**Kick-off: collaborative robot arm for tending a lathe**

Small turning shops cannot staff a lathe through two shifts just to change blanks. We want a six-axis collaborative arm with a double gripper, so that one visit to the chuck takes out the finished part and puts in the next blank. It stands on a cart between parts plate and lathe, with people beside it and no fence.

**Volume:** 1,000 arms a year.

**Work**
- Payload at the tool flange: 10 kg, grippers included.
- Reach from shoulder axis to tool flange: 1,300 mm.
- Round blanks of 35 to 50 mm, up to 2 kg each. Changing the setting between batches is allowed.
- Change from one gripper to the other at the chuck within 1 s.
- Half a turn of the base to either side.
- Repeatability ±0.1 mm.

**Limits**
- Arm with grippers: 40 kg at most, so that two people can lift it.
- The foot fits a 220 mm square pad; cables and their connector may overhang.

**People and environment**
- Coolant splash and swarf: IP54.
- ISO 10218-1 and ISO/TS 15066. Contact anywhere along the arm must be noticed. Either of the two stop channels alone must hold the arm.
- The operator teaches by leading the arm by hand, and sees its state from every side.

**Interfaces**
- Cart: four M8 threads on a 170 mm square, 15 mm deep, and two 5 mm pins 184 mm apart.
- Tool: ISO 9409-1-50-4-M6, with 24 V at 2 A in all for sensors.
- Controller in the cart: 48 V DC; average consumption 390 W.
- Air: 6 bar from valves in the cart, two lines to each gripper.

**Duty:** two shifts, one part change every few minutes.

# The design

**What full stretch asks of the shoulder**

The worst static case is the arm held out level. The load's centre lies about 76 mm beyond the tool flange, so 10 kg gives 10 × 9.81 × 1.376 = 135 N·m at the shoulder. I estimate 22 kg of arm outboard of that axis, centred 0.62 m out, which adds 134 N·m. The shoulder must hold about 270 N·m.

The same sum gives about 114 N·m at the elbow and 21 N·m at the wrist pitch. The forearm roll also sees about 21 N·m when the wrist is bent square.

**Links side by side, and a wrist that meets in one point**

A forked upper arm would support the elbow on both sides, but the forearm could not pass through the fork. I set the links beside each other instead. The upper-arm tube stands 194 mm beside the base axis and the forearm 34.5 mm beside it. That leaves 194 − 34.5 − 48 − 50 = 61.5 mm between tube and forearm root, so the elbow can fold to 160° either way, provided the wrist is turned clear of the tube. The price is a twist in the tube of about 34 N·m.

The last three axes cross in one point, which gives the controller a closed solution for every pose. A straight forearm with the wrist beside it would put the load 132 mm off the roll axis and load that axis with 13 N·m even with the wrist straight. So the forearm is cranked by 132 mm and the wrist returns to its line. The lengths are 620, 559 and 121 mm, 1,300 mm in all.

**Three sizes of joint, not one**

One module for all joints would be simplest to make. But the bought gear, motor, brake and bearing of the shoulder size weigh 3.0 kg, against 0.6 kg for the smallest. Two large sets at the wrist would add 2 × 2.4 × 9.81 × 1.18 = 56 N·m to a shoulder that has no such reserve. I use three sizes: large for J1 and J2, medium for J3, small for J4 to J6.

| Joint | Needs, held | Motor × 101 × 0.8 | Peak limit | Brake × 101 |
|---|---|---|---|---|
| J2 | 270 N·m | 275 N·m | 346 N·m | 404 N·m |
| J3 | 114 N·m | 125 N·m | 163 N·m | 202 N·m |
| J4, J5 | 21 N·m | 36 N·m | 50 N·m | 61 N·m |

J1 carries no weight about its upright axis, but it swings all that J2 carries and takes the same module. J6 takes the small one: a 2 kg blank in one gripper loads it with only 2 × 9.81 × 0.115 = 2 N·m.

Planetary gears with 3 arcminutes of play would let the flange move 1.1 mm at full reach. Strain wave gears have practically none. An absolute ring of 19 bits on each output resolves 0.016 mm at 1,300 mm.

Each output turns in one crossed roller bearing. The small one is loaded hardest at J4, where the stretched forearm tilts it with about 100 N·m. Over its 52.5 mm roller circle that makes 2 × 100 / 0.0525 = 3.8 kN, and the weight itself adds 0.2 kN, against a rating of 8.3 kN.

**Feeling a touch, and stopping**

Motor current could reveal contact, but it also contains the gear's friction. At J2, 20% of 343 N·m is 69 N·m, or 53 N at the flange, which would hide a touch. So every joint has a torque sensor: a steel body with four spokes between the gear's fixed cup and the housing. It stands still, so its lead never twists.

One stop channel cuts the 48 V supply and the brakes' own rail. The other cuts the rail that feeds the gate drivers and one of the two switches of each brake. Either channel sets all six spring brakes, whatever the processors do.

**Skin and structure**

The housings, forearm and base are A356 castings, heat treated to T6. At 1,000 sets a year, sand moulds suit these hollow shapes, since a core is needed in any case. Housing walls are 5 mm. Mouth, web and branch faces carry stock and are machined.

The upper arm could be one long casting. Two shorter castings on an extruded tube are easier to hold for machining. The tube is 6061-T6, 96 mm across with a 3.5 mm wall and 388 mm long. Where it is turned for its socket, the J2 peak gives 346,000 / 19,000 = 18 N/mm². Even tripled at a dowel hole that is 55 N/mm², far below the yield of about 275 N/mm² and below the fatigue strength of about 95 N/mm². Each end is bonded 40 mm deep and pinned with two 6 mm dowels, which also set J2 and J3 parallel.

Inside the joints, the parts that centre rotor, gear and bearing are turned, with related seats cut in one chucking. Bearing carriers are 7075-T6, motor housings 6061-T6, and shafts 42CrMo4, whose seal track is to be hardened; the model doesn't call for that yet. The caps are moulded in PC-ABS.

Each cap closes on a foam gasket. Each turning seam is shut by an acetal ring on compressed foam. Lip seals keep the gear grease in.

**Wires inside, air outside**

Eight loose torsion wires carry power, bus and stop rails through the hollow joints; J6 needs only six, without the stop rails. They are held on both sides of each joint, with 158 mm or more between holds to take up the twist. Consumption of 390 W is 8 A at 48 V; two AWG18 wires a pole run to the elbow, and thinner ones follow behind a fuse.

Four 4 mm hoses need a hole of 9.7 mm, but the small joints offer 8 mm. The air therefore runs outside, in a 23 mm conduit on three strapped holders. Free loops of 1,400, 900 and 920 mm each serve two axes.

**Two grippers on one post**

The grippers stand back to back on a 24 mm post, so half a turn of J6 swaps them. At 225°/s this takes 0.8 s plus a short ramp.

They are bought pneumatic units of 400 N with 4 mm of travel either way per jaw. That travel alone leaves hardly any room to open over 35 to 50 mm, so slots let the fingers be set 1.5 mm outward for blanks over 45 mm. With friction of 0.15, two jaws at 200 N hold 60 N against the 20 N weight of a blank. A bolt head on the post's tip pushes the blank home in the chuck.

Two eight-pole M8 sockets sit on the tool flange. A light ring behind them shows the arm's state all round, and five teaching keys sit in the wrist cap. Along the tool's axis that ring is hidden, so a second light is bonded round the foot: a square frame of silicone with its lamps cast in. The controller feeds it with 48 V by a lead of its own.

**Assembly and service**

Each joint is built and run in as a module. At J1 to J5 its output is bolted to one link while the next housing is still off. The housing then slides over it and is held by eight screws through its web, reached through the open cap. Harnesses are threaded and tied joint by joint, then come drive boards, tool end and caps. Grippers, holders and conduit go on last. In service, four screws open a cap and expose the drive board.

**Check against the brief**

Four changes named below, the gentler closing of the jaws, the grippers' non-return valves, the reshaped fingers, and longer hose loops or narrower limits of travel, are still missing from the model that follows, and all hold up its release. So do the hardening of the seal tracks and, unless the buyer accepts the hidden lines of sight, a third light.

- Payload 10 kg: to be tested. J2 needs 270 of its 275 N·m at full stretch, a margin of 2% that rests on estimated masses and leaves out the conduit. The gear's own torque rating must be confirmed too.
- Reach: met, 1,300 mm.
- Blanks of 35 to 50 mm: met for bright bar, with fingers reset above 45 mm. A 50 mm blank then clears the open fingers by only 0.5 mm a side. Hot-rolled bar can be 0.8 mm thicker, which leaves 0.1 mm, so the fingers need longer slots.
- Finished parts: missed below 2 × √(16² + 5.5²) = 33.8 mm, the least that the closed fingers hold. The buyer must name the thinnest part, and the hooks be deepened to suit, with the slots longer by as much again so that a 50 mm blank still fits.
- Blanks of 2 kg: met at rest when gripped at the middle; a long blank gripped near its end is to be tested.
- Gripper swap in 1 s: not shown yet. The half turn takes 0.8 s plus a ramp that may last 0.2 s; whether J6 can keep to that has to be worked out. Drawing the part out of the chuck comes on top.
- Half a turn of the base: met, ±360°.
- Repeatability ±0.1 mm: to be tested.
- Mass: met by estimate, about 36 kg; to be weighed.
- Foot: met, 210 mm square with the light round it.
- IP54: to be tested.
- ISO 10218-1 and ISO/TS 15066: to be tested, contact forces included. So is the noticing of contact anywhere along the arm: near a joint's axis a touch has little lever on the sensor, and the least force felt there has to be worked out. One limit is already missed: one piston drives both jaws, so a jaw can press a finger against a blank in the chuck with all 400 N, and 140 N is allowed. The jaws must close on at most 6 × 140 / 400 = 2.1 bar and get the full 6 bar only once a monitored sensor shows them on the blank; closing on so little air has to be tested, and so has the 60 N hold in motion and with coolant. Two things have to be worked out first: the cart's valves give only 6 bar, so the buyer must agree to a second pressure, and the sensors must tell a blank from a finger at every size.
- Either stop channel holds the arm: met at rest, with 404 N·m of brake against 270 N·m at J2. The stop from full speed is to be tested.
- Teaching by hand: to be tested; torque sensors and keys are there for it.
- State seen from every side: missed on a few lines of sight. The ring shows all round the wrist, but the wider wrist housing hides it from straight behind, and the 90 mm tool flange all but hides it from straight ahead. The light round the foot shows the state there. It is 210 mm wide and the shoulder joint above it 164 mm, so it stands out by (210 − 164) / 2 = 23 mm on either side. Both lights are hidden where the wrist, the elbow or another part of the arm stands right between eye and foot while the tool's axis points along the line of sight. Unless the buyer agrees to that, the arm needs a third light. A stop that cuts the 48 V supply also darkens the ring. The foot light must then show the state alone, so the controller feeds it from ahead of its contactor.
- Cart and tool interfaces: met. The foot's screws stand on a 170 mm square and reach 11.4 mm into the 15 mm threads, its pin holes lie 184 mm apart, and the flange has four M6 threads on a 50 mm circle.
- Tool supply: met, up to 1.5 A at each socket, from a 3 A supply; the 2 A asked for leaves 1 A for the light ring.
- 48 V: met. Average of 390 W: to be tested.
- Air at 6 bar, two lines a gripper: met.
- Two-shift duty: to be tested.
- 1,000 a year: the processes suit it; capacity is to be tested.

Three weak spots stay open. At full stretch only 76 N·m remains to accelerate J2, so the controller must move gently there. Near the ends of travel I estimate bends as tight as 28 mm in the conduit and 4 mm in the sleeved hoses; the hoses would kink at that, so a working cycle must stay clear, and longer loops or narrower limits must be settled before release. A hose damaged in this way could drop a blank beside people, so each gripper needs a piloted non-return valve that keeps it closed when its air fails, with a hand release to free a pinched finger; the valves count toward the payload. This need is missed so far: the air elbows leave only 34 − 12 − 15 = 7 mm between a gripper's ports and the adapter, so a place for the valves, their pilot lines and a release within reach has to be worked out. There are no hard stops, so monitored software limits protect the harness; how far an axis overruns them is still to be calculated.

design.py (build123d, millimetres) builds the pieces and their assembly, and ends with product, the parts list, where each made piece names the folder of its shop programs. Its other words: bodies: what moves as one, the first standing still; joins: how the copies of a body hold; joints: a tree, each at 0 in the pose drawn; couples: gears, screws, belts and cables; order: each copy with the way it comes from, and how far; show: about six seconds of the product at work; stands: false if it is held, hung or bolted down; mounted: what a wall, door or bench holds; yearly: how many are made in a year; spec: the ratings, loads, sizes and flows of such a product; drives: what moves each axis; tools: tool points with their payload; harnesses: wires and cables with their ends, holds and runs, cut to length. Part 1 of 4:

FILE: design.py
"""Six-axis collaborative arm, 10 kg at 1,300 mm, with a double gripper for tending a lathe."""

import math
from collections import defaultdict
from dataclasses import dataclass
from functools import cache
from types import SimpleNamespace as Sizes

from build123d import *


# ---------------------------------------------------------------- Axes
SHOULDER_HEIGHT, UPPER_ARM, FOREARM, WRIST = 152.5, 620, 559, 121
TUBE_OFFSET, ELBOW_OFFSET, CRANK = 194, 34.5, 132  # sideways: tube and J4 from J1, forearm head from J4
POSE = (-346, 15, 88, 30, 123, 24)
TRAVEL = (360, 360, 160, 360, 360, 360)
SPEED = (120, 120, 180, 225, 225, 225)
RATIO = 101  # 200 teeth on the fixed cup, 202 in the turning ring

# ---------------------------------------------------------------- Fits and screws
PLAY = 0.04  # on the diameter of pilots and bonded seats
SEAT_PLAY = 0.12  # of the wide pilots that slide into a casting
PILOT_PLAY = 0.01  # mean, of the five pilots that centre the wave generator to 0.03; they are fine-turned H6/js5, and their screws draw them home
BEARING_PRESS, TAIL_PRESS, DOWEL_PRESS = 0.01, 0.015, 0.02  # journals k5; the tail bearing's seat N7; pin holes reamed under
CLAMP_GAP = 0.2  # stays open behind clamp ring and output flange, so that they grip a bearing ring that is 0.12 under width
HEAD_GAP = 1  # between screw heads and what turns past them
SNAP_T, SNAP_W, SNAP_DEPTH, SNAP_PLAY = 1, 1.6, 0.4, 0.1  # snap rings without lugs, and their grooves
LEAD_IN = 0.4
SEAM, SEAM_RING_T = 1, 0.8
FOAM_T, REBATE_W, REBATE_DEPTH = 2, 2.5, 1.2  # foam, squeezed 30%, presses each seam ring on the next housing
SHIM_T, MEMBRANE_T, SENSOR_RELIEF = 0.15, 0.3, 0.5
BOARD_T = 1.6
# Cap screws are class 12.9. All screws in metal are set with thread locker, which also seals the tapped holes of the gear space.
PITCH = {2.5: 0.45, 3: 0.5, 4: 0.7, 5: 0.8, 6: 1, 8: 1}  # M8 is the fine thread of tool sockets and pusher
TAP_DRILL = {2.5: 2.05, 3: 2.5, 4: 3.3, 5: 4.2, 6: 5, 8: 7}
CLEAR = {2.5: 2.9, 3: 3.4, 4: 4.5, 5: 5.5, 6: 6.6, 8: 9}
HEAD = {2.5: 4.5, 3: 5.5, 4: 7, 5: 8.5, 6: 10, 8: 13}  # ISO 4762
KEY = {2.5: 2, 3: 2.5, 4: 3, 5: 4, 6: 5, 8: 6}
SUNK_HEAD, SINK_D = 2.24, 7.4  # ISO 10642: head over thread; countersink for M3

# ---------------------------------------------------------------- Joint modules; z runs from the housing's mouth to its cap
OUTPUT_SEAL_T, SPLINE_SCREWS, CUP_SCREWS = 3, 12, 12
CUP_PILOT_L = 2  # of the cup plate on the sensor's spigot, behind the shaft seal
NECK_ROOT_R = 1.5  # of the small output flange, which carries the whole forearm at J4
END_PLATE_T, END_PILOT_L, TIE_POST_L, REAR_FLAT = 3, 3, 18, 1
POST_ANGLES, STACK_ANGLES, BRAKE_ANGLES = (45, 135, 225, 315), (90, 225, 315), (90, 210, 330)
SENSOR_LEAD_ANGLE, MOTOR_LEAD_ANGLE, BRAKE_LEAD_ANGLE = 90, 180, 270
THERMISTOR_PLUG_ANGLE = {32: 122, 25: 122, 17: 155}
# Both code rings are multipole, so that neither's field reaches the other's head. The output's is a nonius of 32 and 31 pole pairs,
# absolute to 19 bits; the motor's has the rotor's 8 pairs.
OUTPUT_RING_D, OUTPUT_RING_T, OUTPUT_HEAD_R, OUTPUT_RING_PRESS = 29, 2.7, 11.24, 0.025
MOTOR_RING_BORE, MOTOR_RING_D, MOTOR_RING_T = 41, 49, 2
READ_HEAD_T, READ_GAP, ENCODER_SEAT = 0.9, 0.4, 5
HEAT_BLOCK, HEAT_BLOCK_ANGLES, HEAT_SCREWS, GAP_PAD_T, GAP_PAD_SQUEEZE = (15, 20), (154, 206), ((-3.5, 5.5), (-3.5, -5.5)), 1, 0.2
BOARD_HOLE, GROMMET_H, GROMMET_GRIP, FLANGE_POST_CIRCLE, FLANGE_POST_L = 9, 12, 4, 52, 35


class Module:
    """The sizes of one joint module, and the heights that follow from them."""

    def __init__(self, **sizes):
        self.__dict__.update(sizes)
        self.roller_bore, self.roller_d, self.roller_w = self.roller[1:]
        self.journal, self.bearing_d, self.bearing_w = self.bearing[1:]
        self.tube_d, self.tail_d, self.tail_w = self.tail[1:]
        self.clamp_z, self.hub_z, self.shoulder_z = self.roller_z - OUTPUT_SEAL_T - 1, self.roller_z + 3, self.roller_z + self.roller_w
        self.output_seal_d = self.neck_d + 7
        self.cup_z = self.sensor_z - self.boss_t
        self.seal_z = self.cup_z - CUP_PILOT_L
        self.motor_z = self.sensor_z + self.sensor_t
        self.web_z = self.motor_z + self.flange_t
        self.stator_z = self.web_z + 2
        self.rotor_z = self.stator_z + (self.stator_l - self.rotor_l) / 2
        self.end_z = self.stator_z + self.stator_l + END_PILOT_L + 1
        self.brake_z = self.end_z + END_PLATE_T
        self.front_bearing_z, self.rear_bearing_z = self.motor_z + 2.5, self.brake_z - self.bearing_w
        self.encoder_z = self.brake_z + self.brake_t + 0.5
        self.code_z = self.encoder_z + ENCODER_SEAT + 1 + self.tail_w
        self.post_l, self.post_circle = self.brake_t + 15, (self.stator_d + self.motor_d) / 2
        self.board_z = self.brake_z + self.post_l
        self.ring_z = self.board_z - READ_HEAD_T - READ_GAP - OUTPUT_RING_T
        self.wave_z, self.wave_t = self.spline_z + 0.5, self.spline_t + 1


# rated is the motor's lasting torque through the gear at 80%; peak is the controller's limit; amps is the phase current at rated torque.
# The output bearings are rated 17, 6.4 and 8.3 kN.
LARGE = Module(  # J1 and J2
    size=32, shared="large", screw=5, small_screw=4, brim_d=148, brim_t=7, out_circle=138.5, out_count=12, body_d=129, mount_circle=120, web_t=7, mount_l=35, stack_l=25, pilot_l=3,
    roller=("SX011818", 90, 115, 13), roller_z=7, neck_d=100, bay_d=111, clamp_screw=3, clamp_count=16, clamp_circle=122, hub_screw=6, hub_circle=76, hub_l=20,
    spline_z=28, spline_t=14, spline_d=110, spline_circle=100, spline_pilot=90, spline_l=20, pitch_d=81,
    sensor_z=65, sensor_t=10, spoke_w=10, spoke_root=68, boss_d=52, boss_t=4, boss_bore=31, cup_screw=5, cup_circle=42, cup_l=16, seal=(32, 4),
    flange_t=9, motor_d=109, stator_d=94, stator_l=39, rotor_d=66, rotor_l=33, rotor_bore=40, lead_hole=4.6, notch_w=12,
    bearing=("6805", 25, 37, 7), tail=("6702", 15, 21, 4), nose=25, flat=1, shaft_bore=20, tube=(16, 13),
    brake_d=71, brake_t=20, brake_circle=64, brake_screw=3, brake_l=25, board_d=116, grip_d=4.4,
    watts=750, motor_nm=3.4, amps=14, brake_nm=4, rated=275, peak=346, grams=Sizes(roller=400, gear=890, stator=820, rotor=500, brake=400, shim=1.3))
MEDIUM = Module(  # J3
    size=25, shared="large", screw=4, small_screw=3, brim_d=123, brim_t=6, out_circle=115, out_count=8, body_d=107, mount_circle=99.5, web_t=8, mount_l=30, stack_l=20, pilot_l=3,
    roller=("RA8008", 80, 96, 8), roller_z=7, neck_d=85, bay_d=92, clamp_screw=2.5, clamp_count=12, clamp_circle=101.5, hub_screw=5, hub_circle=58, hub_l=16,
    spline_z=26, spline_t=10, spline_d=85, spline_circle=75, spline_pilot=67, spline_l=16, pitch_d=63,
    sensor_z=53.5, sensor_t=8.5, spoke_w=8, spoke_root=55, boss_d=40, boss_t=3, boss_bore=24, cup_screw=4, cup_circle=33, cup_l=14, seal=(26, 4),
    flange_t=8, motor_d=90, stator_d=76, stator_l=30, rotor_d=52, rotor_l=24, rotor_bore=32, lead_hole=3.8, notch_w=10,
    bearing=("6805", 25, 37, 7), tail=("6702", 15, 21, 4), nose=20, flat=0.5, shaft_bore=17, tube=(16, 13),
    brake_d=56, brake_t=15, brake_circle=49, brake_screw=3, brake_l=20, board_d=98, grip_d=3.7,
    watts=490, motor_nm=1.55, amps=9.5, brake_nm=2, rated=125, peak=163, grams=Sizes(roller=110, gear=420, stator=420, rotor=225, brake=200, shim=0.7))
SMALL = Module(  # J4 to J6
    size=17, shared="small", screw=3, small_screw=2.5, brim_d=90, brim_t=5, out_circle=83.5, out_count=8, body_d=77, mount_circle=71, web_t=8, mount_l=25, stack_l=16, pilot_l=2.5,
    roller=("RB4010", 40, 65, 10), roller_z=5.5, neck_d=50, bay_d=61, clamp_screw=2.5, clamp_count=12, clamp_circle=71, hub_screw=4, hub_circle=31, hub_l=12,
    spline_z=22, spline_t=6.5, spline_d=60, spline_circle=54, spline_pilot=48, spline_l=12, pitch_d=43,
    sensor_z=42, sensor_t=6, spoke_w=5, spoke_root=38, boss_d=27.2, boss_t=3, boss_bore=17, cup_screw=2.5, cup_circle=22.6, cup_l=12, seal=(18, 3),
    flange_t=6, motor_d=64, stator_d=50, stator_l=21, rotor_d=31, rotor_l=15, rotor_bore=22, lead_hole=3.2, notch_w=8,
    bearing=("6803", 17, 26, 5), tail=("6700", 10, 15, 4), nose=14, flat=0.4, shaft_bore=11.5, tube=(10.5, 8),
    brake_d=40, brake_t=12, brake_circle=34, brake_screw=2.5, brake_l=16, board_d=76, grip_d=3.7,
    watts=175, motor_nm=0.45, amps=3.5, brake_nm=0.6, rated=36, peak=50, grams=Sizes(roller=160, gear=150, stator=150, rotor=40, brake=85, shim=0.3))
MODULES = (LARGE, LARGE, MEDIUM, SMALL, SMALL, SMALL)

# ---------------------------------------------------------------- Skin; z is the joint's axis, x the side branch
WALL, CAP_WALL = 5, 3
MOUTH_L = 18  # each mouth is bored this deep, to clear the screw heads that turn in it
OVER = 6  # the skin runs this far past each machined face
CAP_SLANT = 20
GASKET_GAP, GASKET_T = 1, 1.5
CAP_SCREW_ANGLES, CAP_SCREW_DROP, CAP_SCREW_L = (65, 133, -133, -65), 8, 10
LUG_W, LUG_DEPTH, LUG_RIB, PAD_R, INSERT_D, INSERT_L = 7, 2.6, 1.3, 5.5, 4, 3


@dataclass(frozen=True)
class Shell:
    """A bullet: its flank and the dome that runs on from it, as (radius, z), and the height of the cap's seam on the axis."""
    flank: tuple
    dome: tuple
    seam_z: float

    @property
    def length(self):
        return self.dome[-1][1]


LARGE_SHELL = Shell(((78.5, -OVER), (79, 0), (80.6, 20), (82, 44), (82, 80), (81.3, 116), (79.5, 150), (76, 174), (71, 188)), ((71, 188), (60, 201), (42, 208), (12, 210)), 147)
MEDIUM_SHELL = Shell(((65.5, -OVER), (66, 0), (67.6, 18), (69, 38), (68.7, 70), (67, 104), (63.5, 134), (60, 151), (55.5, 164)), ((55.5, 164), (46, 177), (32, 184), (10, 186)), 127)
SMALL_SHELL = Shell(((48.6, -OVER), (49.5, 0), (52, 17), (54, 38), (54, 72), (53.3, 102), (51.5, 122), (48.7, 135), (43.5, 146)), ((43.5, 146), (35, 154.5), (24, 158.7), (8, 160)), 117)
WRIST_SHELL = Shell(((44.5, -OVER), (46, 0), (50, 17), (53, 38), (52.7, 68), (51, 98), (47, 122), (41, 139), (32, 154)), ((44, 132), (37.5, 145), (33, 154), (31, 160), (28.7, 164.3), (24, 166)), 97)


@dataclass(frozen=True)
class Housing:
    """A joint's casting. Its branch stands branch_z behind the mouth and ends reach from the axis, in a seat for the next module, the tube or the forearm.
    At the crease, as (radius, z), a straight cone from the mouth meets the barrel. With a gusset, the web runs on along the branch's walls and ends in that radius."""
    shell: Shell
    module: Module
    branch_z: float
    reach: float
    root_r: float
    end_r: float
    blend: float = 0
    carries: Module = None
    crease: tuple = None
    gusset: float = 0


TUBE_D, NECK_END_R = 96, 52
TUBE_WALL, SOCKET_D, SOCKET_L, SOCKET_THROAT, SOCKET_RAMP, BOND_GAP = 3.5, 95, 40, 88, 12, 0.05
TUBE_PIN, TUBE_PIN_L, TUBE_PIN_AT = 6, 14, 18
SADDLE_RISE, SADDLE_TIP_R, SADDLE_ANGLE = 3, 30, 47
LOWER_GUSSET_R, SHOULDER_GUSSET_R, GUSSET_FILLET = 25, 15, 2.5

LOWER = Housing(LARGE_SHELL, LARGE, 85, 178, 80, NECK_END_R, 18, gusset=LOWER_GUSSET_R)
UPPER = Housing(MEDIUM_SHELL, MEDIUM, 72, 134, 66, NECK_END_R, 12)
HEAD_HOUSING = Housing(SMALL_SHELL, SMALL, 62, 62, 54 + SADDLE_RISE, 53)
SHOULDER = Housing(LARGE_SHELL, LARGE, 85, TUBE_OFFSET - LOWER.branch_z - SEAM, 63, 79, 8, LARGE, (82.4, 38), gusset=SHOULDER_GUSSET_R)
ELBOW = Housing(SMALL_SHELL, SMALL, 74, TUBE_OFFSET - UPPER.branch_z - SEAM - ELBOW_OFFSET, 41, 66, 6, MEDIUM)
WRIST_HOUSING = Housing(WRIST_SHELL, SMALL, 61, CRANK - HEAD_HOUSING.branch_z - SEAM, 42, 49.5, 6, SMALL, (53, 27))
WRIST_MOUTH_D = 85.5
HOUSINGS = (SHOULDER, LOWER, UPPER, ELBOW, HEAD_HOUSING, WRIST_HOUSING)
TUBE_L = UPPER_ARM - LOWER.reach - UPPER.reach + 2 * SOCKET_L

# Forearm: along J4, sideways, outer radius, radius of the cored hollow
FOREARM_START, FOREARM_END = ELBOW.branch_z + SEAM, FOREARM - HEAD_HOUSING.reach
FOREARM_ROWS = ((FOREARM_START - OVER, 0, 50, 35), (95, 0, 47.7, 37.5), (125, 0, 45, 40), (165, 2, 41, 36), (205, 10, 37.5, 32.5), (250, 27, 34.5, 29.5), (300, 54, 33, 28),
                (350, 85, 32, 27), (400, 113, 31, 26), (435, 126, 32, 27), (462, 131, 37, 30), (482, CRANK, 45.5, 30), (FOREARM_END + OVER, CRANK, 56, 30))
FOREARM_BORE, FOREARM_PILOT, FOREARM_CIRCLE, FOREARM_GRIP = 60, 65, 76, 11
FOREARM_POCKET, FOREARM_POCKET_D, FOREARM_SCREW_LEAN = 38, 9, 16  # the screws lean out, so that a driver passes the bend

# ---------------------------------------------------------------- Base
BASE_H = SHOULDER_HEIGHT - SHOULDER.branch_z - SEAM
FOOT, FOOT_T, FOOT_CORNER, FOOT_HOLES, FOOT_SPOT = 200, 14, 15, 170, 17
FOOT_WASHER, FOOT_SPOT_DEPTH = Sizes(bore=8.4, d=16, thick=1.6), 2  # ISO 7089
FOOT_SCREW_L = 25
NECK = ((92, FOOT_T), (83, 22), (80.2, 36), (79, BASE_H))
BASE_ROOM_R, BASE_THROAT_R, BASE_PINS, BASE_STOCK = 72, 58, 184, 2.5
BOTTOM_D, BOTTOM_T, BOTTOM_CIRCLE, BOTTOM_REBATE = 172, 3, 161, 1.4
INLET_Y, INLET_Z, INLET_BOSS, INLET_WINDOW, INLET_SCREWS = 92, 32, (64, 50), (36, 20), 48
FOOT_LIGHT, FOOT_LIGHT_Z = (5, 10), 0.5  # width and height of the light round the foot, and its gap over the cart

# ---------------------------------------------------------------- Tool end, in the frame of the J6 module
TOOL_Z = WRIST_HOUSING.branch_z - WRIST
TOOL_D, TOOL_FLAT, TOOL_FLAT_Z, TOOL_SOCKET_Z = 90, 42.5, -28, -40
TOOL_ROOM_D, TOOL_FLOOR_Z, TOOL_BRIM_D, TOOL_CIRCLE, TOOL_SCREW_L = 66, -47, 81, 73.5, 50
ISO_PILOT, ISO_RECESS, ISO_CIRCLE, ISO_PIN = 63, 31.5, 50, 6  # ISO 9409-1-50-4-M6
LIGHT_D, LIGHT_BORE, LIGHT_Z = 91, 85, -8
LIGHT_REBATE_D = 89
LIGHT_GASKET, LIGHT_GROOVE_DEPTH = Sizes(bore=LIGHT_BORE, d=LIGHT_REBATE_D - 0.4, thick=1), 0.7  # seals the light ring on the tool flange
GUIDE_W, GUIDE_T, GUIDE_R, GUIDE_ANGLES = 8, 2.8, 26, range(0, 360, 60)  # light guides
TOOL_BOARD_D, TOOL_POST_L, TOOL_POST_CIRCLE, TOOL_POST_ANGLES = 63, 7, 44, (90, 210, 330)
TOOL_PAD, TOOL_PAD_AT = (12, 12, TOOL_POST_L + 1), (-17, -13)  # leads the 24 V converter's heat from the tool board to the output flange
TOOL_GRIP_D = 3.3  # of both grommets on the tool bus, which has only six wires
KEY_D, KEYS = 9, ((0, 0), (14, 0), (0, 14), (-14, 0), (0, -14))  # teaching keys
KEY_GAP, KEY_PROUD = 0.2, 1
MAT_BEAD, MAT_FOOT, MAT_HOLE = 0.4, 0.4, 4.5  # the key mat's rim is squeezed by bead and foot together, and its holes grip the two bosses
KEY_DISH_R, KEY_DISH_DEPTH = 21.5, 0.5
KEYPAD_D, KEYPAD_DEPTH, SWITCH_H, KEYPAD_SCREWS = 44, 7, 5.05, ((11.5, 11.5), (-11.5, -11.5))

# ---------------------------------------------------------------- Double gripper and conduit
ADAPTER_T, ADAPTER_SPIGOT, POST_SCREWS = 12, 4, 17
POST, POST_SEAT, POST_WAIST = (24, 42, 117), 1, 28
POST_WINDOW = 25
GRIPPER_AT, GRIPPER, GRIPPER_END_W, GRIPPER_FLAT = 76, (100, 58, 44), 32, 20
GRIPPER_STEP, GRIPPER_SOLE, GRIPPER_COVER, COVER_SCREWS = (8, 22), 4, (26, 34, 1.5), 24
GRIPPER_SCREWS, GRIPPER_GRIP, GRIPPER_NICHE = ((0, 23), (0, -23)), 20, 11
GRIPPER_PINS, COVER_THREAD = ((26, 0), (-26, 0)), 6
SENSOR_SLOTS, SENSOR_BORE = (8, 16), (28, 33)  # along the near cheeks, and height
PORTS, PORT_SPOT = ((11, 13), (20, 27)), 14  # along the far cheeks, and height
PORT_DEPTH, AIR_BORE, END_PORTS = 6, 2.5, ((-5, 7.5), (5, 17))
JAW_X, JAW_L, JAW_TOP, JAW_STROKE, JAW_SCREWS = 20, 40, 46, 8, (26.5, 35)
FINGER_W, FINGER_H, FINGER_AT, FINGER_T, FINGER_FOOT = 24, 64, 7, 14, 13
FINGER_TIP, FINGER_HOOK, FINGER_VEE, FINGER_GRIP = 15, 7, 2, 8
FINGER_SHIFT = 1.5  # slots in its foot let a finger be set this far out, for blanks over 45 mm
PUSHER_L, PUSHER_PROUD, NUT_T = 35, 23, 6.8
BRACKET, BRACKET_T, BRACKET_AT, BRACKET_SCREWS = (20, 50, 20), 3, 3, ((12, 5), (12, 15))  # stock angle
CLIP_W, CLIP_WALL, CLIP_OFF, CLIP_TAB = 9, 1.5, 6, 1.2  # P-clips, DIN 3016
HOSE_CLIP_BORE, HOSE_CLIP_AT, HOSE_CLIP_LEAN = 10, (44, 6), 45
CONDUIT_D, NECK_CLIP_TURN, NECK_CLIP_LEAN = 23, 100, -110  # the clip's turn about the neck, and about its screw
HOLDER_H, HOLDER_L, HOLDER_BORE, HOLDER_WALL = 40, 28, 29, 3.5
HOLDER_FOOT, HOLDER_WEB, STRAP_W, STRAP_T = (26, 3), 3, 16, 2
PEDESTAL_W, PEDESTAL_L, HOLDER_RIB = 20, 25, 2.4
TUBE_HOLDER_AT, TUBE_HOLDER_TURN, FOREARM_HOLDERS_AT, FOREARM_HOLDER_TURN = 365, 203, (205, 400), 160


# ================================================================ Helpers
FLIP = Rot(180, 0, 0)
STAND = (Align.CENTER, Align.CENTER, Align.MIN)


def frame(origin, x_dir, z_dir):
    return Plane(origin, x_dir=x_dir, z_dir=z_dir).location


def point(place, *xyz):
    return tuple((place * Pos(*xyz)).position)


def way(place, *xyz):
    return tuple((place * Pos(*(xyz or (0, 0, 1)))).position - place.position)


def polar(radius, angle, z=0):
    return (radius * math.cos(math.radians(angle)), radius * math.sin(math.radians(angle)), z)


def around(circle, angles, z):
    """Places on a bolt circle. A count in place of the angles spaces them evenly, half a step off x."""
    if isinstance(angles, int):
        angles = [(k + 0.5) * 360 / angles for k in range(angles)]
    return [Pos(*polar(circle / 2, angle, z)) for angle in angles]


def outline(points, plane=Plane.XZ):
    """A closed sketch through the points; a list among them is one smooth curve."""
    with BuildSketch(plane) as sketch:
        with BuildLine():
            last = points[0]
            for step in [*points[1:], points[0]]:
                if isinstance(step, list):
                    Spline(last, *step)
                else:
                    Line(last, step)
                last = step[-1] if isinstance(step, list) else step
        make_face()
    return sketch.sketch


def spun(points):
    return Solid.revolve(outline(points).face(), 360, Axis.Z)


def rod(d, z0, z1):
    return Solid.make_cylinder(d / 2, z1 - z0, Plane.XY.offset(z0))


def band(bore, outside, z0, z1):
    """The half section of a plain ring."""
    return outline([(bore / 2, z0), (outside / 2, z0), (outside / 2, z1), (bore / 2, z1)])


def stepped(start, steps, side):
    """(radius, z) along turned steps (diameter, end), outside (1) or inside (-1), with a lead-in on every proud corner."""
    points = []
    for k, (d, end) in enumerate(steps):
        for z, toward, neighbour in ((start, 1, k - 1), (end, -1, k + 1)):
            rise = side * (d - steps[neighbour][0]) / 2 if 0 <= neighbour < len(steps) else 1
            if rise > 1.5 * LEAD_IN and end - start > 0.9:
                points += [(d / 2 - side * LEAD_IN, z), (d / 2, z + toward * LEAD_IN)][::toward]
            else:
                points.append((d / 2, z))
        start = end
    return points


def half_section(sizes):
    inside = stepped(sizes.start, sizes.inner, -1) or [(0, sizes.start), (0, sizes.outer[-1][1])]
    return outline(stepped(sizes.start, sizes.outer, 1) + inside[::-1])


@dataclass
class Drilling:
    """A hole that runs down -z of its place."""
    place: Location
    d: float
    depth: float
    blind: bool = False
    tap: float = 0
    thread: float = 0
    counterbore: tuple = None
    sink: float = 0
    ream: bool = False

    @property
    def seat(self):
        """Where its screw stands."""
        return self.place * Pos(0, 0, -self.counterbore[1] if self.counterbore else (3 * SUNK_HEAD - self.sink) / 2 if self.sink else 0)


def clearance(size, places, depth, sunk=0, sink=0):
    return [Drilling(place, CLEAR[size], depth, counterbore=(HEAD[size] + 0.5, sunk) if sunk else None, sink=sink) for place in places]


def tapped(size, places, thread, blind=True):
    return [Drilling(place, TAP_DRILL[size], thread + 2 * PITCH[size] * blind, blind, size, thread) for place in places]


def reamed(d, places, depth, blind=True):
    return [Drilling(place, d, depth, blind, ream=True) for place in places]


def flipped(places):
    return [place * FLIP for place in places]


def cutters(holes, above=1):
    """What the holes take away."""
    solids = []
    for hole in holes:
        mouth, r = (hole.tap or hole.d) / 2, hole.d / 2
        if hole.counterbore:
            wide, deep = hole.counterbore
            side = [(wide / 2, above), (wide / 2, -deep), (mouth, -deep)]
        elif hole.sink:
            side = [(hole.sink / 2 + above, above), (mouth, mouth - hole.sink / 2)]
        else:
            side = [(mouth, above)]
        if hole.blind:
            full, depth = hole.thread or hole.depth, hole.depth + hole.ream
            side += [(mouth, -full), (r, -full)] * (mouth > r) + [(r, -depth), (0, -depth - 0.6 * r)]
        else:
            side += [(mouth, -hole.depth), (0, -hole.depth)]
        solids.append(hole.place * spun([(0, above), *side]))
    return solids


# ================================================================ Joint module: made pieces
def hub_pin(m, z):
    """The dowel between output flange and hub lies midway between two screws."""
    return around(m.hub_circle, [30 if m is SMALL else 22.5], z)


def output_flange_sizes(m, tool=False):
    """Bolts to the next link and clamps the inner ring of the output bearing. At J6 its brim is narrower and tapped."""
    back = m.hub_z - CLAMP_GAP
    thick = m.brim_t + m.hub_z
    hub_angles = range(0, 360, 60 if m is SMALL else 45)
    hub = clearance(m.hub_screw, flipped(around(m.hub_circle, hub_angles, -m.brim_t)), thick, sunk=thick - m.hub_l + 1.5 * m.hub_screw + 1)
    if tool:
        link = tapped(4, flipped(around(TOOL_CIRCLE, 6, -m.brim_t)), m.brim_t, blind=False) + tapped(3, flipped(around(TOOL_POST_CIRCLE, TOOL_POST_ANGLES, -m.brim_t)), m.brim_t + m.roller_z, blind=False)
    else:
        link = clearance(m.screw, flipped(around(m.out_circle, m.out_count, -m.brim_t)), m.brim_t)
    post = tapped(3, flipped(around(FLANGE_POST_CIRCLE, [90], -m.brim_t)), 9) * (m is LARGE)
    pins = reamed(m.screw, flipped(around(TOOL_CIRCLE if tool else m.out_circle, [15 * tool], -m.brim_t)), m.brim_t, blind=False) + reamed(m.screw, hub_pin(m, back), 5)
    return Sizes(start=-m.brim_t, outer=[((TOOL_BRIM_D if tool else m.brim_d) - SEAT_PLAY, 0), (m.neck_d, m.roller_z), (m.roller_bore, back)],
                 inner=[(m.tube_d + 10, 0), (m.tube_d + PLAY, back)], hub=hub, hub_angles=hub_angles, post=post, holes=hub + link + post + pins,
                 root_r=NECK_ROOT_R * (m is SMALL and not tool))


def make_output_flange(m, tool=False):
    sizes = output_flange_sizes(m, tool)
    with BuildPart() as flange:
        revolve(half_section(sizes), Axis.Z)
        if sizes.root_r:
            fillet(flange.edges().filter_by(GeomType.CIRCLE).filter_by_position(Axis.Z, -0.1, 0.1).sort_by_distance((m.neck_d / 2, 0, 0))[0], sizes.root_r)
        add(cutters(sizes.holes), mode=Mode.SUBTRACT)
    return flange.part


def output_hub_sizes(m):
    """Carries the output bearing and the rigid ring of the gear."""
    floor, ring = m.spline_z - 2.5, around(m.spline_circle, SPLINE_SCREWS, m.spline_z)
    holes = tapped(m.screw, ring, m.spline_l - m.spline_t + 1.5) if m is MEDIUM else tapped(m.screw, ring, m.spline_z - m.shoulder_z, blind=False)
    holes += tapped(m.hub_screw, around(m.hub_circle, output_flange_sizes(m).hub_angles, floor), floor - m.hub_z, blind=False)
    holes += reamed(m.screw - DOWEL_PRESS, flipped(hub_pin(m, m.hub_z)), 6)
    return Sizes(start=m.hub_z, outer=[(m.roller_bore, m.shoulder_z), (m.neck_d, m.shoulder_z + 0.5), (m.bay_d - 2, m.spline_z)],
                 inner=[(m.hub_circle - 3 * m.hub_screw, floor), (m.spline_pilot, m.spline_z)], holes=holes)


def make_output_hub(m):
    sizes = output_hub_sizes(m)
    with BuildPart() as hub:
        revolve(half_section(sizes), Axis.Z)
        add(cutters(sizes.holes), mode=Mode.SUBTRACT)
    return hub.part


def clamp_ring_sizes(m):
    """Clamps the outer ring of the output bearing and holds the output seal. Its screws stand on a step, clear of the output flange."""
    seat, back = m.clamp_screw + HEAD_GAP, m.roller_z + 2 - CLAMP_GAP
    return Sizes(start=m.clamp_z, outer=[(m.clamp_circle - HEAD[m.clamp_screw] - 1, seat), (m.body_d, back)], inner=[(m.output_seal_d, m.roller_z), (m.roller_d, back)],
                 holes=clearance(m.clamp_screw, flipped(around(m.clamp_circle, m.clamp_count, seat)), back - seat))


def make_clamp_ring(m):
    sizes = clamp_ring_sizes(m)
    with BuildPart() as ring:
        revolve(half_section(sizes), Axis.Z)
        add(cutters(sizes.holes), mode=Mode.SUBTRACT)
    return ring.part


def bearing_housing_sizes(m):
    front, rear = m.roller_z + 2, m.sensor_z + SENSOR_RELIEF + m.pilot_l
    grip = m.web_z - rear
    holes = tapped(m.clamp_screw, flipped(around(m.clamp_circle, m.clamp_count, front)), 7)
    holes += tapped(m.screw, around(m.mount_circle, 8, rear), m.mount_l - grip - m.web_t + 1.5)
    holes += tapped(m.small_screw, around(m.mount_circle, STACK_ANGLES, rear), m.stack_l - grip + 1.5)
    return Sizes(start=front, outer=[(m.body_d, rear)], inner=[(m.roller_d, m.shoulder_z), (m.bay_d, rear)], holes=holes)


def make_bearing_housing(m):
    sizes = bearing_housing_sizes(m)
    with BuildPart() as housing:
        revolve(half_section(sizes), Axis.Z)
        add(cutters(sizes.holes), mode=Mode.SUBTRACT)
    return housing.part


def stack_holes(m, z, depth):
    return clearance(m.screw, around(m.mount_circle, 8, z), depth) + clearance(m.small_screw, around(m.mount_circle, STACK_ANGLES, z), depth)


def torque_sensor_sizes(m):
    """Four spokes carry the reaction of the flexible cup from the hub to the rim. The hub's spigot centres both the cup and the cup plate."""
    z, floor, front, rear = m.sensor_z, m.motor_z - 1.5, m.sensor_z + SENSOR_RELIEF + m.pilot_l, m.motor_z + m.pilot_l
    holes = stack_holes(m, rear, rear - front) + tapped(m.cup_screw, around(m.cup_circle, CUP_SCREWS, floor), floor - z, blind=False)
    return Sizes(start=m.seal_z + CLAMP_GAP, outer=[(m.boss_bore - PILOT_PLAY, z + SHIM_T), (m.boss_d, z + SENSOR_RELIEF), (m.bay_d - PILOT_PLAY, front), (m.body_d, rear)],
                 inner=[(m.nose + 1, floor), (m.bay_d + 1, rear)], holes=holes)


def sensor_window(m):
    """The window between the spokes on +x and +y."""
    with BuildSketch() as window:
        Circle(m.bay_d / 2 - 2)
        Circle(m.spoke_root / 2, mode=Mode.SUBTRACT)
        with Locations((m.spoke_w / 2, m.spoke_w / 2)):
            Rectangle(m.bay_d, m.bay_d, align=Align.MIN, mode=Mode.INTERSECT)
        fillet(window.vertices(), m.spoke_w / 2 + 1.5)
    return window.sketch


def make_torque_sensor(m):
    sizes = torque_sensor_sizes(m)
    with BuildPart() as sensor:
        revolve(half_section(sizes), Axis.Z)
        with BuildSketch(Plane.XY.offset(m.sensor_z)):
            with PolarLocations(0, 4):
                add(sensor_window(m))
        extrude(amount=m.sensor_t, mode=Mode.SUBTRACT)
        add(cutters(sizes.holes), mode=Mode.SUBTRACT)
    return sensor.part


def membrane_sizes(m):
    """Stuck over the sensor's windows, it keeps the grease from the gauges and the motor."""
    return Sizes(bore=m.boss_d + 0.2, d=m.bay_d - 0.6, thick=MEMBRANE_T)


def cup_plate_sizes(m):
    """Clamps the cup to the sensor and holds the shaft seal against a shoulder, true to the shaft."""
    seal_d, width = m.seal
    front = m.seal_z - width
    return Sizes(start=front, outer=[(m.boss_d, m.cup_z)], inner=[(seal_d, m.seal_z), (m.boss_bore + PLAY, m.cup_z)],
                 holes=clearance(m.cup_screw, flipped(around(m.cup_circle, CUP_SCREWS, front)), m.cup_z - front))


def make_cup_plate(m):
    sizes = cup_plate_sizes(m)
    with BuildPart() as plate:
        revolve(half_section(sizes), Axis.Z)
        add(cutters(sizes.holes), mode=Mode.SUBTRACT)
    return plate.part


def motor_housing_sizes(m):
    holes = [Drilling(hole.place * FLIP, hole.d, hole.depth) for hole in stack_holes(m, m.motor_z + m.pilot_l, m.flange_t - m.pilot_l)]
    holes += tapped(3, around(m.post_circle, [0, *POST_ANGLES], m.end_z), 6)
    holes += [Drilling(place, m.lead_hole, m.end_z - m.motor_z) for place in around(m.post_circle, [SENSOR_LEAD_ANGLE], m.end_z)]
    return Sizes(start=m.motor_z, outer=[(m.bay_d + 1 - PILOT_PLAY, m.motor_z + m.pilot_l), (m.body_d, m.web_z), (m.motor_d - SEAT_PLAY, m.web_z + m.web_t), (m.motor_d - 0.6, m.end_z)],
                 inner=[(m.bearing_d - 5, m.front_bearing_z - 1), (m.bearing_d, m.stator_z - 1), (m.stator_d - 3, m.stator_z), (m.stator_d + PLAY, m.end_z)], holes=holes)


def make_motor_housing(m):
    sizes = motor_housing_sizes(m)
    with BuildPart() as housing:
        revolve(half_section(sizes), Axis.Z)
        add(cutters(sizes.holes), mode=Mode.SUBTRACT)
    return housing.part


def snap_rings(m):
    """Shaft diameter and height of each: before and behind the wave generator, and behind the rear bearing."""
    return [(m.nose, m.wave_z - SNAP_T), (m.nose, m.wave_z + m.wave_t), (m.journal, m.brake_z)]


def rotor_shaft_sizes(m):
    """Hollow, with a flat at each end: one drives the wave generator, one the brake disc and the encoder hub. The bearings slip over the ends to their seats."""
    shoulder, start, end = m.journal + 2.5, m.wave_z - SNAP_T - 1.5, m.encoder_z + ENCODER_SEAT
    seat = m.journal + BEARING_PRESS
    return Sizes(start=start, inner=[(m.shaft_bore, end)], holes=[], grooves=[(d - 2 * SNAP_DEPTH, z - SNAP_PLAY / 2, z + SNAP_T + SNAP_PLAY / 2) for d, z in snap_rings(m)],
                 flats=[(m.nose / 2 - m.flat, start, m.wave_z + m.wave_t + SNAP_T), (m.journal / 2 - REAR_FLAT, m.brake_z, end)],
                 outer=[(m.nose - PILOT_PLAY, m.front_bearing_z), (seat, m.front_bearing_z + m.bearing_w), (shoulder, m.rotor_z - 1.5), (m.rotor_bore + 3, m.rotor_z),
                        (m.rotor_bore - PLAY, m.rotor_z + m.rotor_l), (shoulder, m.rear_bearing_z), (seat, m.brake_z), (m.journal - PILOT_PLAY, end)])


def make_rotor_shaft(m):
    sizes = rotor_shaft_sizes(m)
    with BuildPart() as shaft:
        revolve(half_section(sizes), Axis.Z)
        for d, z0, z1 in sizes.grooves:
            revolve(band(d, d + 2, z0, z1), Axis.Z, mode=Mode.SUBTRACT)
        for x, z0, z1 in sizes.flats:
            with Locations((x, 0, z0)):
                Box(m.journal, m.journal, z1 - z0, align=(Align.MIN, Align.CENTER, Align.MIN), mode=Mode.SUBTRACT)
    return shaft.part


def heat_blocks(m):
    """Where they stand on the end plate, on each side of the bridge. The small drive loses under 1 W and has none."""
    return [Rot(0, 0, angle) * Pos((m.brake_d + HEAT_BLOCK[0] + 1) / 2, 0, m.brake_z) for angle in HEAT_BLOCK_ANGLES if m is not SMALL]


def heat_block_sizes(m):
    """Leads the heat of the power stage from the board, through a gap pad, to the motor housing and the casting."""
    return Sizes(height=m.post_l - GAP_PAD_T + GAP_PAD_SQUEEZE, holes=tapped(3, flipped([Pos(x, y) for x, y in HEAT_SCREWS]), 7.5))


def make_heat_block(m):
    sizes = heat_block_sizes(m)
    with BuildPart() as block:
        Box(*HEAT_BLOCK, sizes.height, align=STAND)
        add(cutters(sizes.holes), mode=Mode.SUBTRACT)
    return block.part


def end_plate_sizes(m):
    """Closes the motor and carries the brake, whose body shuts the rear bearing in: it locates the rotor both ways. The stator's leads leave by the notch."""
    front, thick = m.end_z - END_PILOT_L, END_PLATE_T + END_PILOT_L
    holes = clearance(3, around(m.post_circle, [0, *POST_ANGLES, SENSOR_LEAD_ANGLE], m.brake_z), END_PLATE_T)
    holes += tapped(m.brake_screw, around(m.brake_circle, BRAKE_ANGLES, m.brake_z), thick, blind=False)
    blocks = clearance(3, [block * Pos(x, y, -thick) * FLIP for block in heat_blocks(m) for x, y in HEAT_SCREWS], thick, sink=SINK_D)
    return Sizes(start=m.rear_bearing_z - 2, outer=[(m.bearing_d + 4, front), (m.stator_d + PLAY - PILOT_PLAY, m.end_z), (m.motor_d - 0.6, m.brake_z)],
                 inner=[(m.bearing_d - 3, m.rear_bearing_z), (m.bearing_d, m.brake_z)], holes=holes + blocks, blocks=blocks, notch_r=m.stator_d / 2 - 6, notch_corner=2.5)


def make_end_plate(m):
    sizes = end_plate_sizes(m)
    with BuildPart() as plate:
        revolve(half_section(sizes), Axis.Z)
        with BuildSketch(Plane.XY.offset(sizes.start)):
            with PolarLocations(sizes.notch_r + 10, 1, MOTOR_LEAD_ANGLE):
                RectangleRounded(20, m.notch_w, sizes.notch_corner)
        extrude(amount=m.brake_z - sizes.start, mode=Mode.SUBTRACT)
        add(cutters(sizes.holes), mode=Mode.SUBTRACT)
    return plate.part


def encoder_hub_sizes(m):
    """Turns with the rotor, by a set screw on the flat; carries the motor's code ring and the tail bearing of the cable tube. It stands on z = 0.
    Its shoulder is bedded on the shaft's end in non-setting flange sealant, so that no oil from the shaft's bore runs down the flat to the brake."""
    top, neck = m.code_z - m.encoder_z, m.journal + 8
    return Sizes(start=0, outer=[(neck, top - 2), (MOTOR_RING_D, top), (MOTOR_RING_BORE - PLAY, top + 1.5)],
                 inner=[(m.journal, ENCODER_SEAT), (m.tail_d - 2, top - m.tail_w), (m.tail_d - TAIL_PRESS, top), (OUTPUT_RING_D + 4, top + 1.5)],
                 holes=tapped(3, [Pos(neck / 2, 0, ENCODER_SEAT / 2) * Rot(0, 90, 0)], 4.5, blind=False))


def make_encoder_hub(m):
    sizes = encoder_hub_sizes(m)
    with BuildPart() as hub:
        revolve(half_section(sizes), Axis.Z)
        add(cutters(sizes.holes), mode=Mode.SUBTRACT)
    return hub.part


def cable_tube_sizes(m):
    """Turns with the output, keeps the harness off the fast shaft and carries the output's code ring. The tail bearing floats on it and takes no thrust."""
    (outside, bore), end = m.tube, m.ring_z + OUTPUT_RING_T
    return Sizes(start=0, outer=[(m.tube_d, m.hub_z - CLAMP_GAP), (outside, m.code_z - m.tail_w - 1), (m.tube_d - PILOT_PLAY, end)], inner=[(bore, end)], holes=[])


def make_cable_tube(m):
    with BuildPart() as tube:
        revolve(half_section(cable_tube_sizes(m)), Axis.Z)
    return tube.part


def drive_board_sizes(m):
    """Four notches in the rim let the harness and the leads of sensor, motor and brake come up."""
    return Sizes(d=m.board_d, bore=BOARD_HOLE, screws=[polar(m.post_circle / 2, angle)[:2] for angle in POST_ANGLES], screw_d=3.2,
                 notches=(0, SENSOR_LEAD_ANGLE, MOTOR_LEAD_ANGLE, BRAKE_LEAD_ANGLE), notch_r=m.notch_w / 2 + 1)


TOOL_BOARD = Sizes(d=TOOL_BOARD_D, bore=BOARD_HOLE, screws=[polar(TOOL_POST_CIRCLE / 2, -angle)[:2] for angle in TOOL_POST_ANGLES], screw_d=3.2, notches=())
KEYPAD_BOARD = Sizes(d=KEYPAD_D, bore=0, screws=KEYPAD_SCREWS, screw_d=2.4, notches=())


def make_board(sizes):
    with BuildPart() as board:
        with BuildSketch():
            Circle(sizes.d / 2)
            if sizes.bore:
                Circle(sizes.bore / 2, mode=Mode.SUBTRACT)
            with Locations(*sizes.screws):
                Circle(sizes.screw_d / 2, mode=Mode.SUBTRACT)
            for angle in sizes.notches:
                with PolarLocations(sizes.d / 2, 1, angle):
                    Circle(sizes.notch_r, mode=Mode.SUBTRACT)
        extrude(amount=BOARD_T)
    return board.part


def seam_ring_sizes(m, tool=False):
    """A sliding ring that shuts the seam between two links."""
    shell = WRIST_SHELL if tool else HOUSINGS[MODULES.index(m)].shell
    return Sizes(bore=(TOOL_BRIM_D if tool else m.brim_d) + 0.4, d=2 * radius_at(shell.flank, 0) - 0.6, thick=SEAM_RING_T)


def foam_ring_sizes(m, tool=False):
    """It lies in a rebate under the seam ring; a large one also seals the bottom plate."""
    rebate = LIGHT_REBATE_D if tool else m.brim_d + 2 * REBATE_W
    return Sizes(bore=rebate - 2 * REBATE_W + 0.2, d=rebate - 0.4, thick=FOAM_T)


def make_flat_ring(sizes):
    with BuildPart() as ring:
        revolve(band(sizes.bore, sizes.d, 0, sizes.thick), Axis.Z)
    return ring.part


# ================================================================ Joint module: bought pieces
def make_roller_ring(m, outer):
    """One ring of the crossed roller bearing; the rollers are drawn with the inner one."""
    width, edge = m.roller_w, m.roller_d / 2 if outer else m.roller_bore / 2
    race, eased = m.neck_d / 2 + 0.5 + 0.06 * outer, edge + (-0.5 if outer else 0.5)
    with BuildPart() as ring:
        revolve(outline([(eased, 0), (race, 0), (race, width / 4), (race + width / 4, width / 2), (race, 3 * width / 4), (race, width), (eased, width), (edge, width - 0.5), (edge, 0.5)]), Axis.Z)
    return ring.part


def make_ball_ring(bearing, outer):
    """One ring of a ball bearing; the balls are drawn with the inner one."""
    _, bore, outside, width = bearing
    race, edge = bore / 2 + 0.15 * (outside - bore) + 0.04 * outer, (outside if outer else bore) / 2
    eased = edge + (-0.3 if outer else 0.3)
    with BuildPart() as ring:
        revolve(outline([(eased, 0), (race, 0), (race, width / 4), (race + width / 4, width / 2), (race, 3 * width / 4), (race, width), (eased, width), (edge, width - 0.3), (edge, 0.3)]), Axis.Z)
    return ring.part


def make_lip_seal(shaft, bore, width):
    """Drawn free: lip and rim each press in by 0.1."""
    r, rim = shaft / 2, bore / 2 + 0.1
    with BuildPart() as seal:
        revolve(outline([(r + 0.8, 0), (rim, 0), (rim, width), (rim - 1, width), (rim - 1, 1), (r + 1.4, 1), (r + 0.7, width), (r - 0.1, width), (r - 0.1, width - 0.6)]), Axis.Z)
    return seal.part


def make_circular_spline(m):
    with BuildPart() as spline:
        revolve(half_section(Sizes(start=-2, outer=[(m.spline_pilot - PILOT_PLAY, 0), (m.spline_d, m.spline_t)], inner=[(m.pitch_d + 0.2, m.spline_t)])), Axis.Z)
        with Locations(*around(m.spline_circle, SPLINE_SCREWS, 0)):
            Hole(CLEAR[m.screw] / 2)
    return spline.part


def make_flexspline(m):
    r, back = m.pitch_d / 2, m.sensor_z - 1.5
    with BuildPart() as cup:
        revolve(outline([(r - 0.7, m.wave_z), (r, m.wave_z), (r, back), (m.boss_d / 2, back), (m.boss_d / 2, m.sensor_z), (m.boss_bore / 2 + LEAD_IN, m.sensor_z), (m.boss_bore / 2, m.sensor_z - LEAD_IN),
                         (m.boss_bore / 2, m.cup_z), (m.boss_d / 2, m.cup_z), (m.boss_d / 2, back - 0.7), (r - 0.7, back - 0.7)]), Axis.Z)
        add(cutters(clearance(m.cup_screw, around(m.cup_circle, CUP_SCREWS, m.sensor_z), m.boss_t)), mode=Mode.SUBTRACT)
    return cup.part


def make_friction_shim(m):
    with BuildPart() as shim:
        revolve(band(m.boss_bore + 0.5, m.boss_d, 0, SHIM_T), Axis.Z)
        with Locations(*around(m.cup_circle, CUP_SCREWS, 0)):
            Hole(CLEAR[m.cup_screw] / 2)
    return shim.part


def flatted_disc(d, bore, flat):
    """A disc whose bore fits a flatted end of the rotor shaft."""
    with BuildSketch() as disc:
        Circle(d / 2)
        Circle(bore / 2, mode=Mode.SUBTRACT)
        with Locations((bore / 2 - flat, 0)):
            Rectangle(2, 0.6 * bore, align=(Align.MIN, Align.CENTER))
    return disc.sketch


def make_wave_generator(m):
    d = m.pitch_d - 1.6
    with BuildPart() as cam:
        extrude(flatted_disc(d, m.nose, m.flat), m.wave_t)
        for z in (0, m.wave_t - 1):
            revolve(band(0.8 * d, d - 3, z, z + 1), Axis.Z, mode=Mode.SUBTRACT)
    return cam.part


def make_strain_gauges(m):
    """A full bridge on one foil, with a gauge on each spoke."""
    with BuildPart() as foil:
        with BuildSketch():
            Circle(m.bay_d / 2 - 0.9)
            Circle(m.bay_d / 2 - 2, mode=Mode.SUBTRACT)
            with PolarLocations((m.bay_d + m.spoke_root - 2) / 4, 4):
                Rectangle((m.bay_d - m.spoke_root) / 2 - 2, m.spoke_w - 1)
        extrude(amount=0.3)
    return foil.part


def make_stator(m):
    with BuildPart() as stator:
        revolve(half_section(Sizes(start=0, outer=[(m.stator_d, m.stator_l - 3), (m.stator_d - 2, m.stator_l)], inner=[(m.rotor_d + 3, 3), (m.rotor_d + 1, m.stator_l - 3), (m.rotor_d + 3, m.stator_l)])), Axis.Z)
    return stator.part


def make_rotor(m):
    with BuildPart() as rotor:
        revolve(half_section(Sizes(start=0, outer=[(m.rotor_d, m.rotor_l)], inner=[(m.rotor_bore, m.rotor_l)])), Axis.Z)
    return rotor.part


def make_brake(m):
    with BuildPart() as brake:
        revolve(band(m.bearing_d - 4, m.brake_d, 0, m.brake_t), Axis.Z)
        revolve(band(m.journal, m.brake_circle - 5, 1.9, 5.1), Axis.Z, mode=Mode.SUBTRACT)
        add(cutters(clearance(m.brake_screw, around(m.brake_circle, BRAKE_ANGLES, m.brake_t), m.brake_t)), mode=Mode.SUBTRACT)
    return brake.part


def make_brake_disc(m):
    """It slides on the shaft's flat, so that the springs pinch both its faces. Drawn released."""
    with BuildPart() as disc:
        extrude(flatted_disc(m.brake_circle - 6, m.journal + PLAY, REAR_FLAT), 3)
    return disc.part


def make_motor_code_ring():
    with BuildPart() as ring:
        revolve(half_section(Sizes(start=0, outer=[(MOTOR_RING_D, MOTOR_RING_T)], inner=[(MOTOR_RING_BORE, MOTOR_RING_T)])), Axis.Z)
    return ring.part


def make_output_code_ring(m):
    """Its steel hub is pressed on to a height gauge; a puller under the encoder hub draws it off again."""
    with BuildPart() as ring:
        revolve(half_section(Sizes(start=0, outer=[(OUTPUT_RING_D, OUTPUT_RING_T)], inner=[(m.tube_d - PILOT_PLAY - OUTPUT_RING_PRESS, OUTPUT_RING_T)])), Axis.Z)
    return ring.part


def make_snap_ring(shaft):
    bore = shaft - 2 * SNAP_DEPTH
    with BuildPart() as ring:
        revolve(band(bore, bore + 2 * SNAP_W, 0, SNAP_T), Axis.Z)
        with Locations((-shaft / 2, 0)):
            Box(2 * SNAP_W, 1.5, SNAP_T, align=STAND, mode=Mode.SUBTRACT)
    return ring.part


def make_gap_pad(long, wide, thick):
    """Drawn at its free thickness."""
    with BuildPart() as pad:
        Box(long, wide, thick, align=STAND)
    return pad.part


def make_bus_grommet(grip_d):
    """Sits in a board's middle hole and grips the bus on the joint's axis, so that no twist reaches a plug."""
    r, grip, top = BOARD_HOLE / 2, grip_d / 2, BOARD_T + GROMMET_H
    with BuildPart() as grommet:
        revolve(outline([(r - 1, -0.6), (r, -0.6), (r + 0.6, 0), (r + 0.1, 0), (r + 0.1, BOARD_T), (r + 1.5, BOARD_T), (r + 1.5, BOARD_T + 1.5), (grip + 2, top), (grip, top),
                         (grip, top - GROMMET_GRIP), (r - 1.5, top - GROMMET_GRIP - 1)]), Axis.Z)
    return grommet.part


def make_tube_bush(m):
    """Lines the mouth of the cable tube, where the bus bends away."""
    r = m.tube[1] / 2
    with BuildPart() as bush:
        revolve(outline([(r - 0.8, 4), (r - 0.8, -0.5), (r - 0.5, -1.2), (r + 0.2, -1.5), (r + 2, -1.5), (r + 2, 0), (r + 0.1, 0), (r + 0.1, 4)]), Axis.Z)
    return bush.part


def make_lead_grommet():
    """Lines the end plate's hole for the sensor lead."""
    with BuildPart() as grommet:
        revolve(band(2.7, CLEAR[3] + 0.2, -END_PLATE_T, 0), Axis.Z)
        revolve(band(2.7, 5.5, 0, 1), Axis.Z)
    return grommet.part


def make_wave_spring(m):
    """Drawn flat, at its fitted height."""
    with BuildPart() as spring:
        revolve(band(m.bearing_d - 4.5, m.bearing_d - 0.6, 0, 1), Axis.Z)
    return spring.part


# ================================================================ Standard parts
def make_screw(kind, size, length):
    r, tip = size / 2, [(size * 0.38, -length), (size / 2, size * 0.12 - length)]
    if kind == "Screw":
        head = [(r, 0), (HEAD[size] / 2, 0), (HEAD[size] / 2, 0.9 * size), (HEAD[size] * 0.45, size)]
    elif kind == "Sunk screw":
        head = [(r, r - SUNK_HEAD * r), (SUNK_HEAD * r, 0)]
    else:
        head = [(r, 0), (0.95 * size, 0), (0.95 * size, 0.08 * size), (0.86 * size, 0.22 * size), (0.39 * size, 0.55 * size)]
    top = head[-1][1]
    with BuildPart() as screw:
        revolve(outline([(0, -length), *tip, *head, (0, top)]), Axis.Z)
        with BuildSketch(Plane.XY.offset(top)):
            RegularPolygon((KEY[size] if kind == "Screw" else 0.6 * size) / 2, 6, major_radius=False)
        extrude(amount=-(0.55 if kind == "Screw" else 0.4) * size, mode=Mode.SUBTRACT)
    return screw.part


def make_insert():
    with BuildPart() as insert:
        revolve(band(3, INSERT_D, -INSERT_L, 0), Axis.Z)
    return insert.part


def make_set_screw(size, length):
    with BuildPart() as screw:
        revolve(outline([(0, -length), (0.38 * size, -length), (size / 2, 0.12 * size - length), (size / 2, 0), (0, 0)]), Axis.Z)
        with BuildSketch():
            RegularPolygon(size / 4, 6, major_radius=False)
        extrude(amount=-2, mode=Mode.SUBTRACT)
    return screw.part

def make_dowel(d, length):
    with BuildPart() as dowel:
        Cylinder(d / 2, length, align=STAND)
        chamfer(dowel.edges().filter_by(GeomType.CIRCLE), d / 10)
    return dowel.part


def make_standoff(length):
    with BuildPart() as standoff:
        with BuildSketch():
            RegularPolygon(2.5, 6, major_radius=False)
        extrude(amount=length)
        add(rod(3, -8, 0))
        add(rod(3, length - 6, length), mode=Mode.SUBTRACT)
    return standoff.part


def make_tapping_screw():
    with BuildPart() as screw:
        revolve(outline([(0, -6.5), (0.2, -6.5), (1.1, -4.7), (1.1, 0), (2.1, 0), (2.1, 1.1), (1.4, 1.8), (0, 1.8)]), Axis.Z)
    return screw.part


# ================================================================ Joint housings and caps
@cache
def curve(points):
    return Edge.make_spline([Vector(r, z) for r, z in points])


@cache
def radius_at(points, z):
    low, high = 0, 1
    for _ in range(22):
        middle = (low + high) / 2
        low, high = (middle, high) if (curve(points) @ middle).Y < z else (low, middle)
    return round((curve(points) @ low).X, 3)


def slope_at(points, z):
    z = min(max(z, points[0][1] + 1), points[-1][1] - 1)
    return (radius_at(points, z + 1) - radius_at(points, z - 1)) / 2


def inside(points, wall, z0, z1):
    """The curve that lies one wall inside a flank or nose."""
    heights = [z0 + (z1 - z0) * k / 7 for k in range(8)]
    return [(radius_at(points, z) - wall * math.hypot(1, slope_at(points, z)), z) for z in heights]


def slanted(z, angle):
    """A plane across the bullet that rises toward the branch."""
    place = Pos(0, 0, z) * Rot(0, -angle, 0)
    return Plane(point(place), x_dir=way(place, 1, 0, 0), z_dir=way(place))


def seam_plane(shell):
    return slanted(shell.seam_z, CAP_SLANT)


def seam_at(shell, angle):
    """Radius and height of the cap's seam at that angle from the branch."""
    z = shell.seam_z
    for _ in range(6):
        z = round(shell.seam_z + polar(radius_at(shell.flank, z), angle)[0] * math.tan(math.radians(CAP_SLANT)), 2)
    return radius_at(shell.flank, z), z


@cache
def cap_screws(shell):
    """For each screw: its place, square to the skin, and the radius at which the cap's lug meets the housing's pad."""
    screws = []
    for angle in CAP_SCREW_ANGLES:
        z = seam_at(shell, angle)[1] - CAP_SCREW_DROP
        place = Rot(0, 0, angle) * Pos(radius_at(shell.flank, z), 0, z) * Rot(0, 90 + math.degrees(math.atan(slope_at(shell.flank, z))), 0)
        screws.append(Sizes(angle=angle, z=z, place=place, lug_r=round(radius_at(shell.flank, z) - CAP_SCREW_L + INSERT_L, 1)))
    return screws


def bullet(shell, crease=None):
    top = shell.flank[-1][1]
    side = [crease, [(radius_at(shell.flank, z), z) for z in range(top, crease[1] + 30, -12)][::-1]] if crease else [list(shell.flank[1:])]
    return Rot(0, 0, 180) * spun([(0, -OVER), shell.flank[0], *side, (0, top)])


def branch_frame(h):
    return frame((0, 0, h.branch_z), (0, 0, -1), (1, 0, 0))


def branch_flank(h):
    """The outside of the branch: a cone toward a module, a gently swelling taper toward the tube or forearm."""
    rise = h.end_r - h.root_r
    if h.carries:
        return ((h.root_r, 0), (h.end_r + rise * OVER / h.reach, h.reach + OVER))
    return ((h.root_r, -5), (h.root_r + 0.3 * rise, h.reach / 2), (h.end_r, h.reach), (h.end_r + 1.8 * rise * OVER / h.reach, h.reach + OVER))


def branch_side(h, wall, start, end):
    """The line or curve that lies one wall inside the branch."""
    side = inside(branch_flank(h), wall, start, end)
    return [side[0], side[-1] if h.carries else side[1:]]


def saddle(h):
    """The raised sleeve that lies over a bullet in a rounded V, with a sloping ledge."""
    with BuildSketch(Plane.XZ) as vee:
        Polygon((-6, 0), polar(450, -SADDLE_ANGLE)[:2], polar(450, SADDLE_ANGLE)[:2], align=None)
        fillet(vee.vertices().sort_by(Axis.X)[0], SADDLE_TIP_R)
    with BuildPart() as sleeve:
        flank = branch_flank(h)
        add(branch_frame(h) * spun([(0, flank[0][1]), flank[0], list(flank[1:]), (0, flank[-1][1])]))
        for side in (1, -1):
            ledge = Vector(0.5, side, 0)
            add(Solid.extrude(Pos(Vector(0, side * (h.root_r - SADDLE_RISE), h.branch_z) - ledge * 200) * vee.sketch.face(), ledge * 240), mode=Mode.INTERSECT)
    return sleeve.part


@cache
def housing_skin(h):
    with BuildPart() as skin:
        add(bullet(h.shell, h.crease))
        if h.blend:
            branch = branch_frame(h) * spun([(0, 5), *branch_side(h, 0, 5, h.reach + OVER), (0, h.reach + OVER)])
            add(branch)
            fillet(new_edges(bullet(h.shell, h.crease), branch, combined=skin.part), h.blend)
        else:
            add(saddle(h))
    return skin.part


def throat_r(h):
    """The opening at the end of the branch."""
    return h.carries.out_circle / 2 - 2 * h.carries.screw if h.carries else FOREARM_BORE / 2 if h is HEAD_HOUSING else SOCKET_THROAT / 2


def branch_socket(h):
    """Diameter and depth of the bore that takes the forearm's pilot or the tube."""
    return (FOREARM_PILOT, 2.5) if h is HEAD_HOUSING else (SOCKET_D, SOCKET_L)


def mouth_d(h):
    return WRIST_MOUTH_D if h is WRIST_HOUSING else h.module.brim_d + 1


def web_pads(m):
    """Radii of the machined faces before and behind the web."""
    return m.body_d / 2 + 1, m.mount_circle / 2 + HEAD[m.screw] / 2 + 0.75
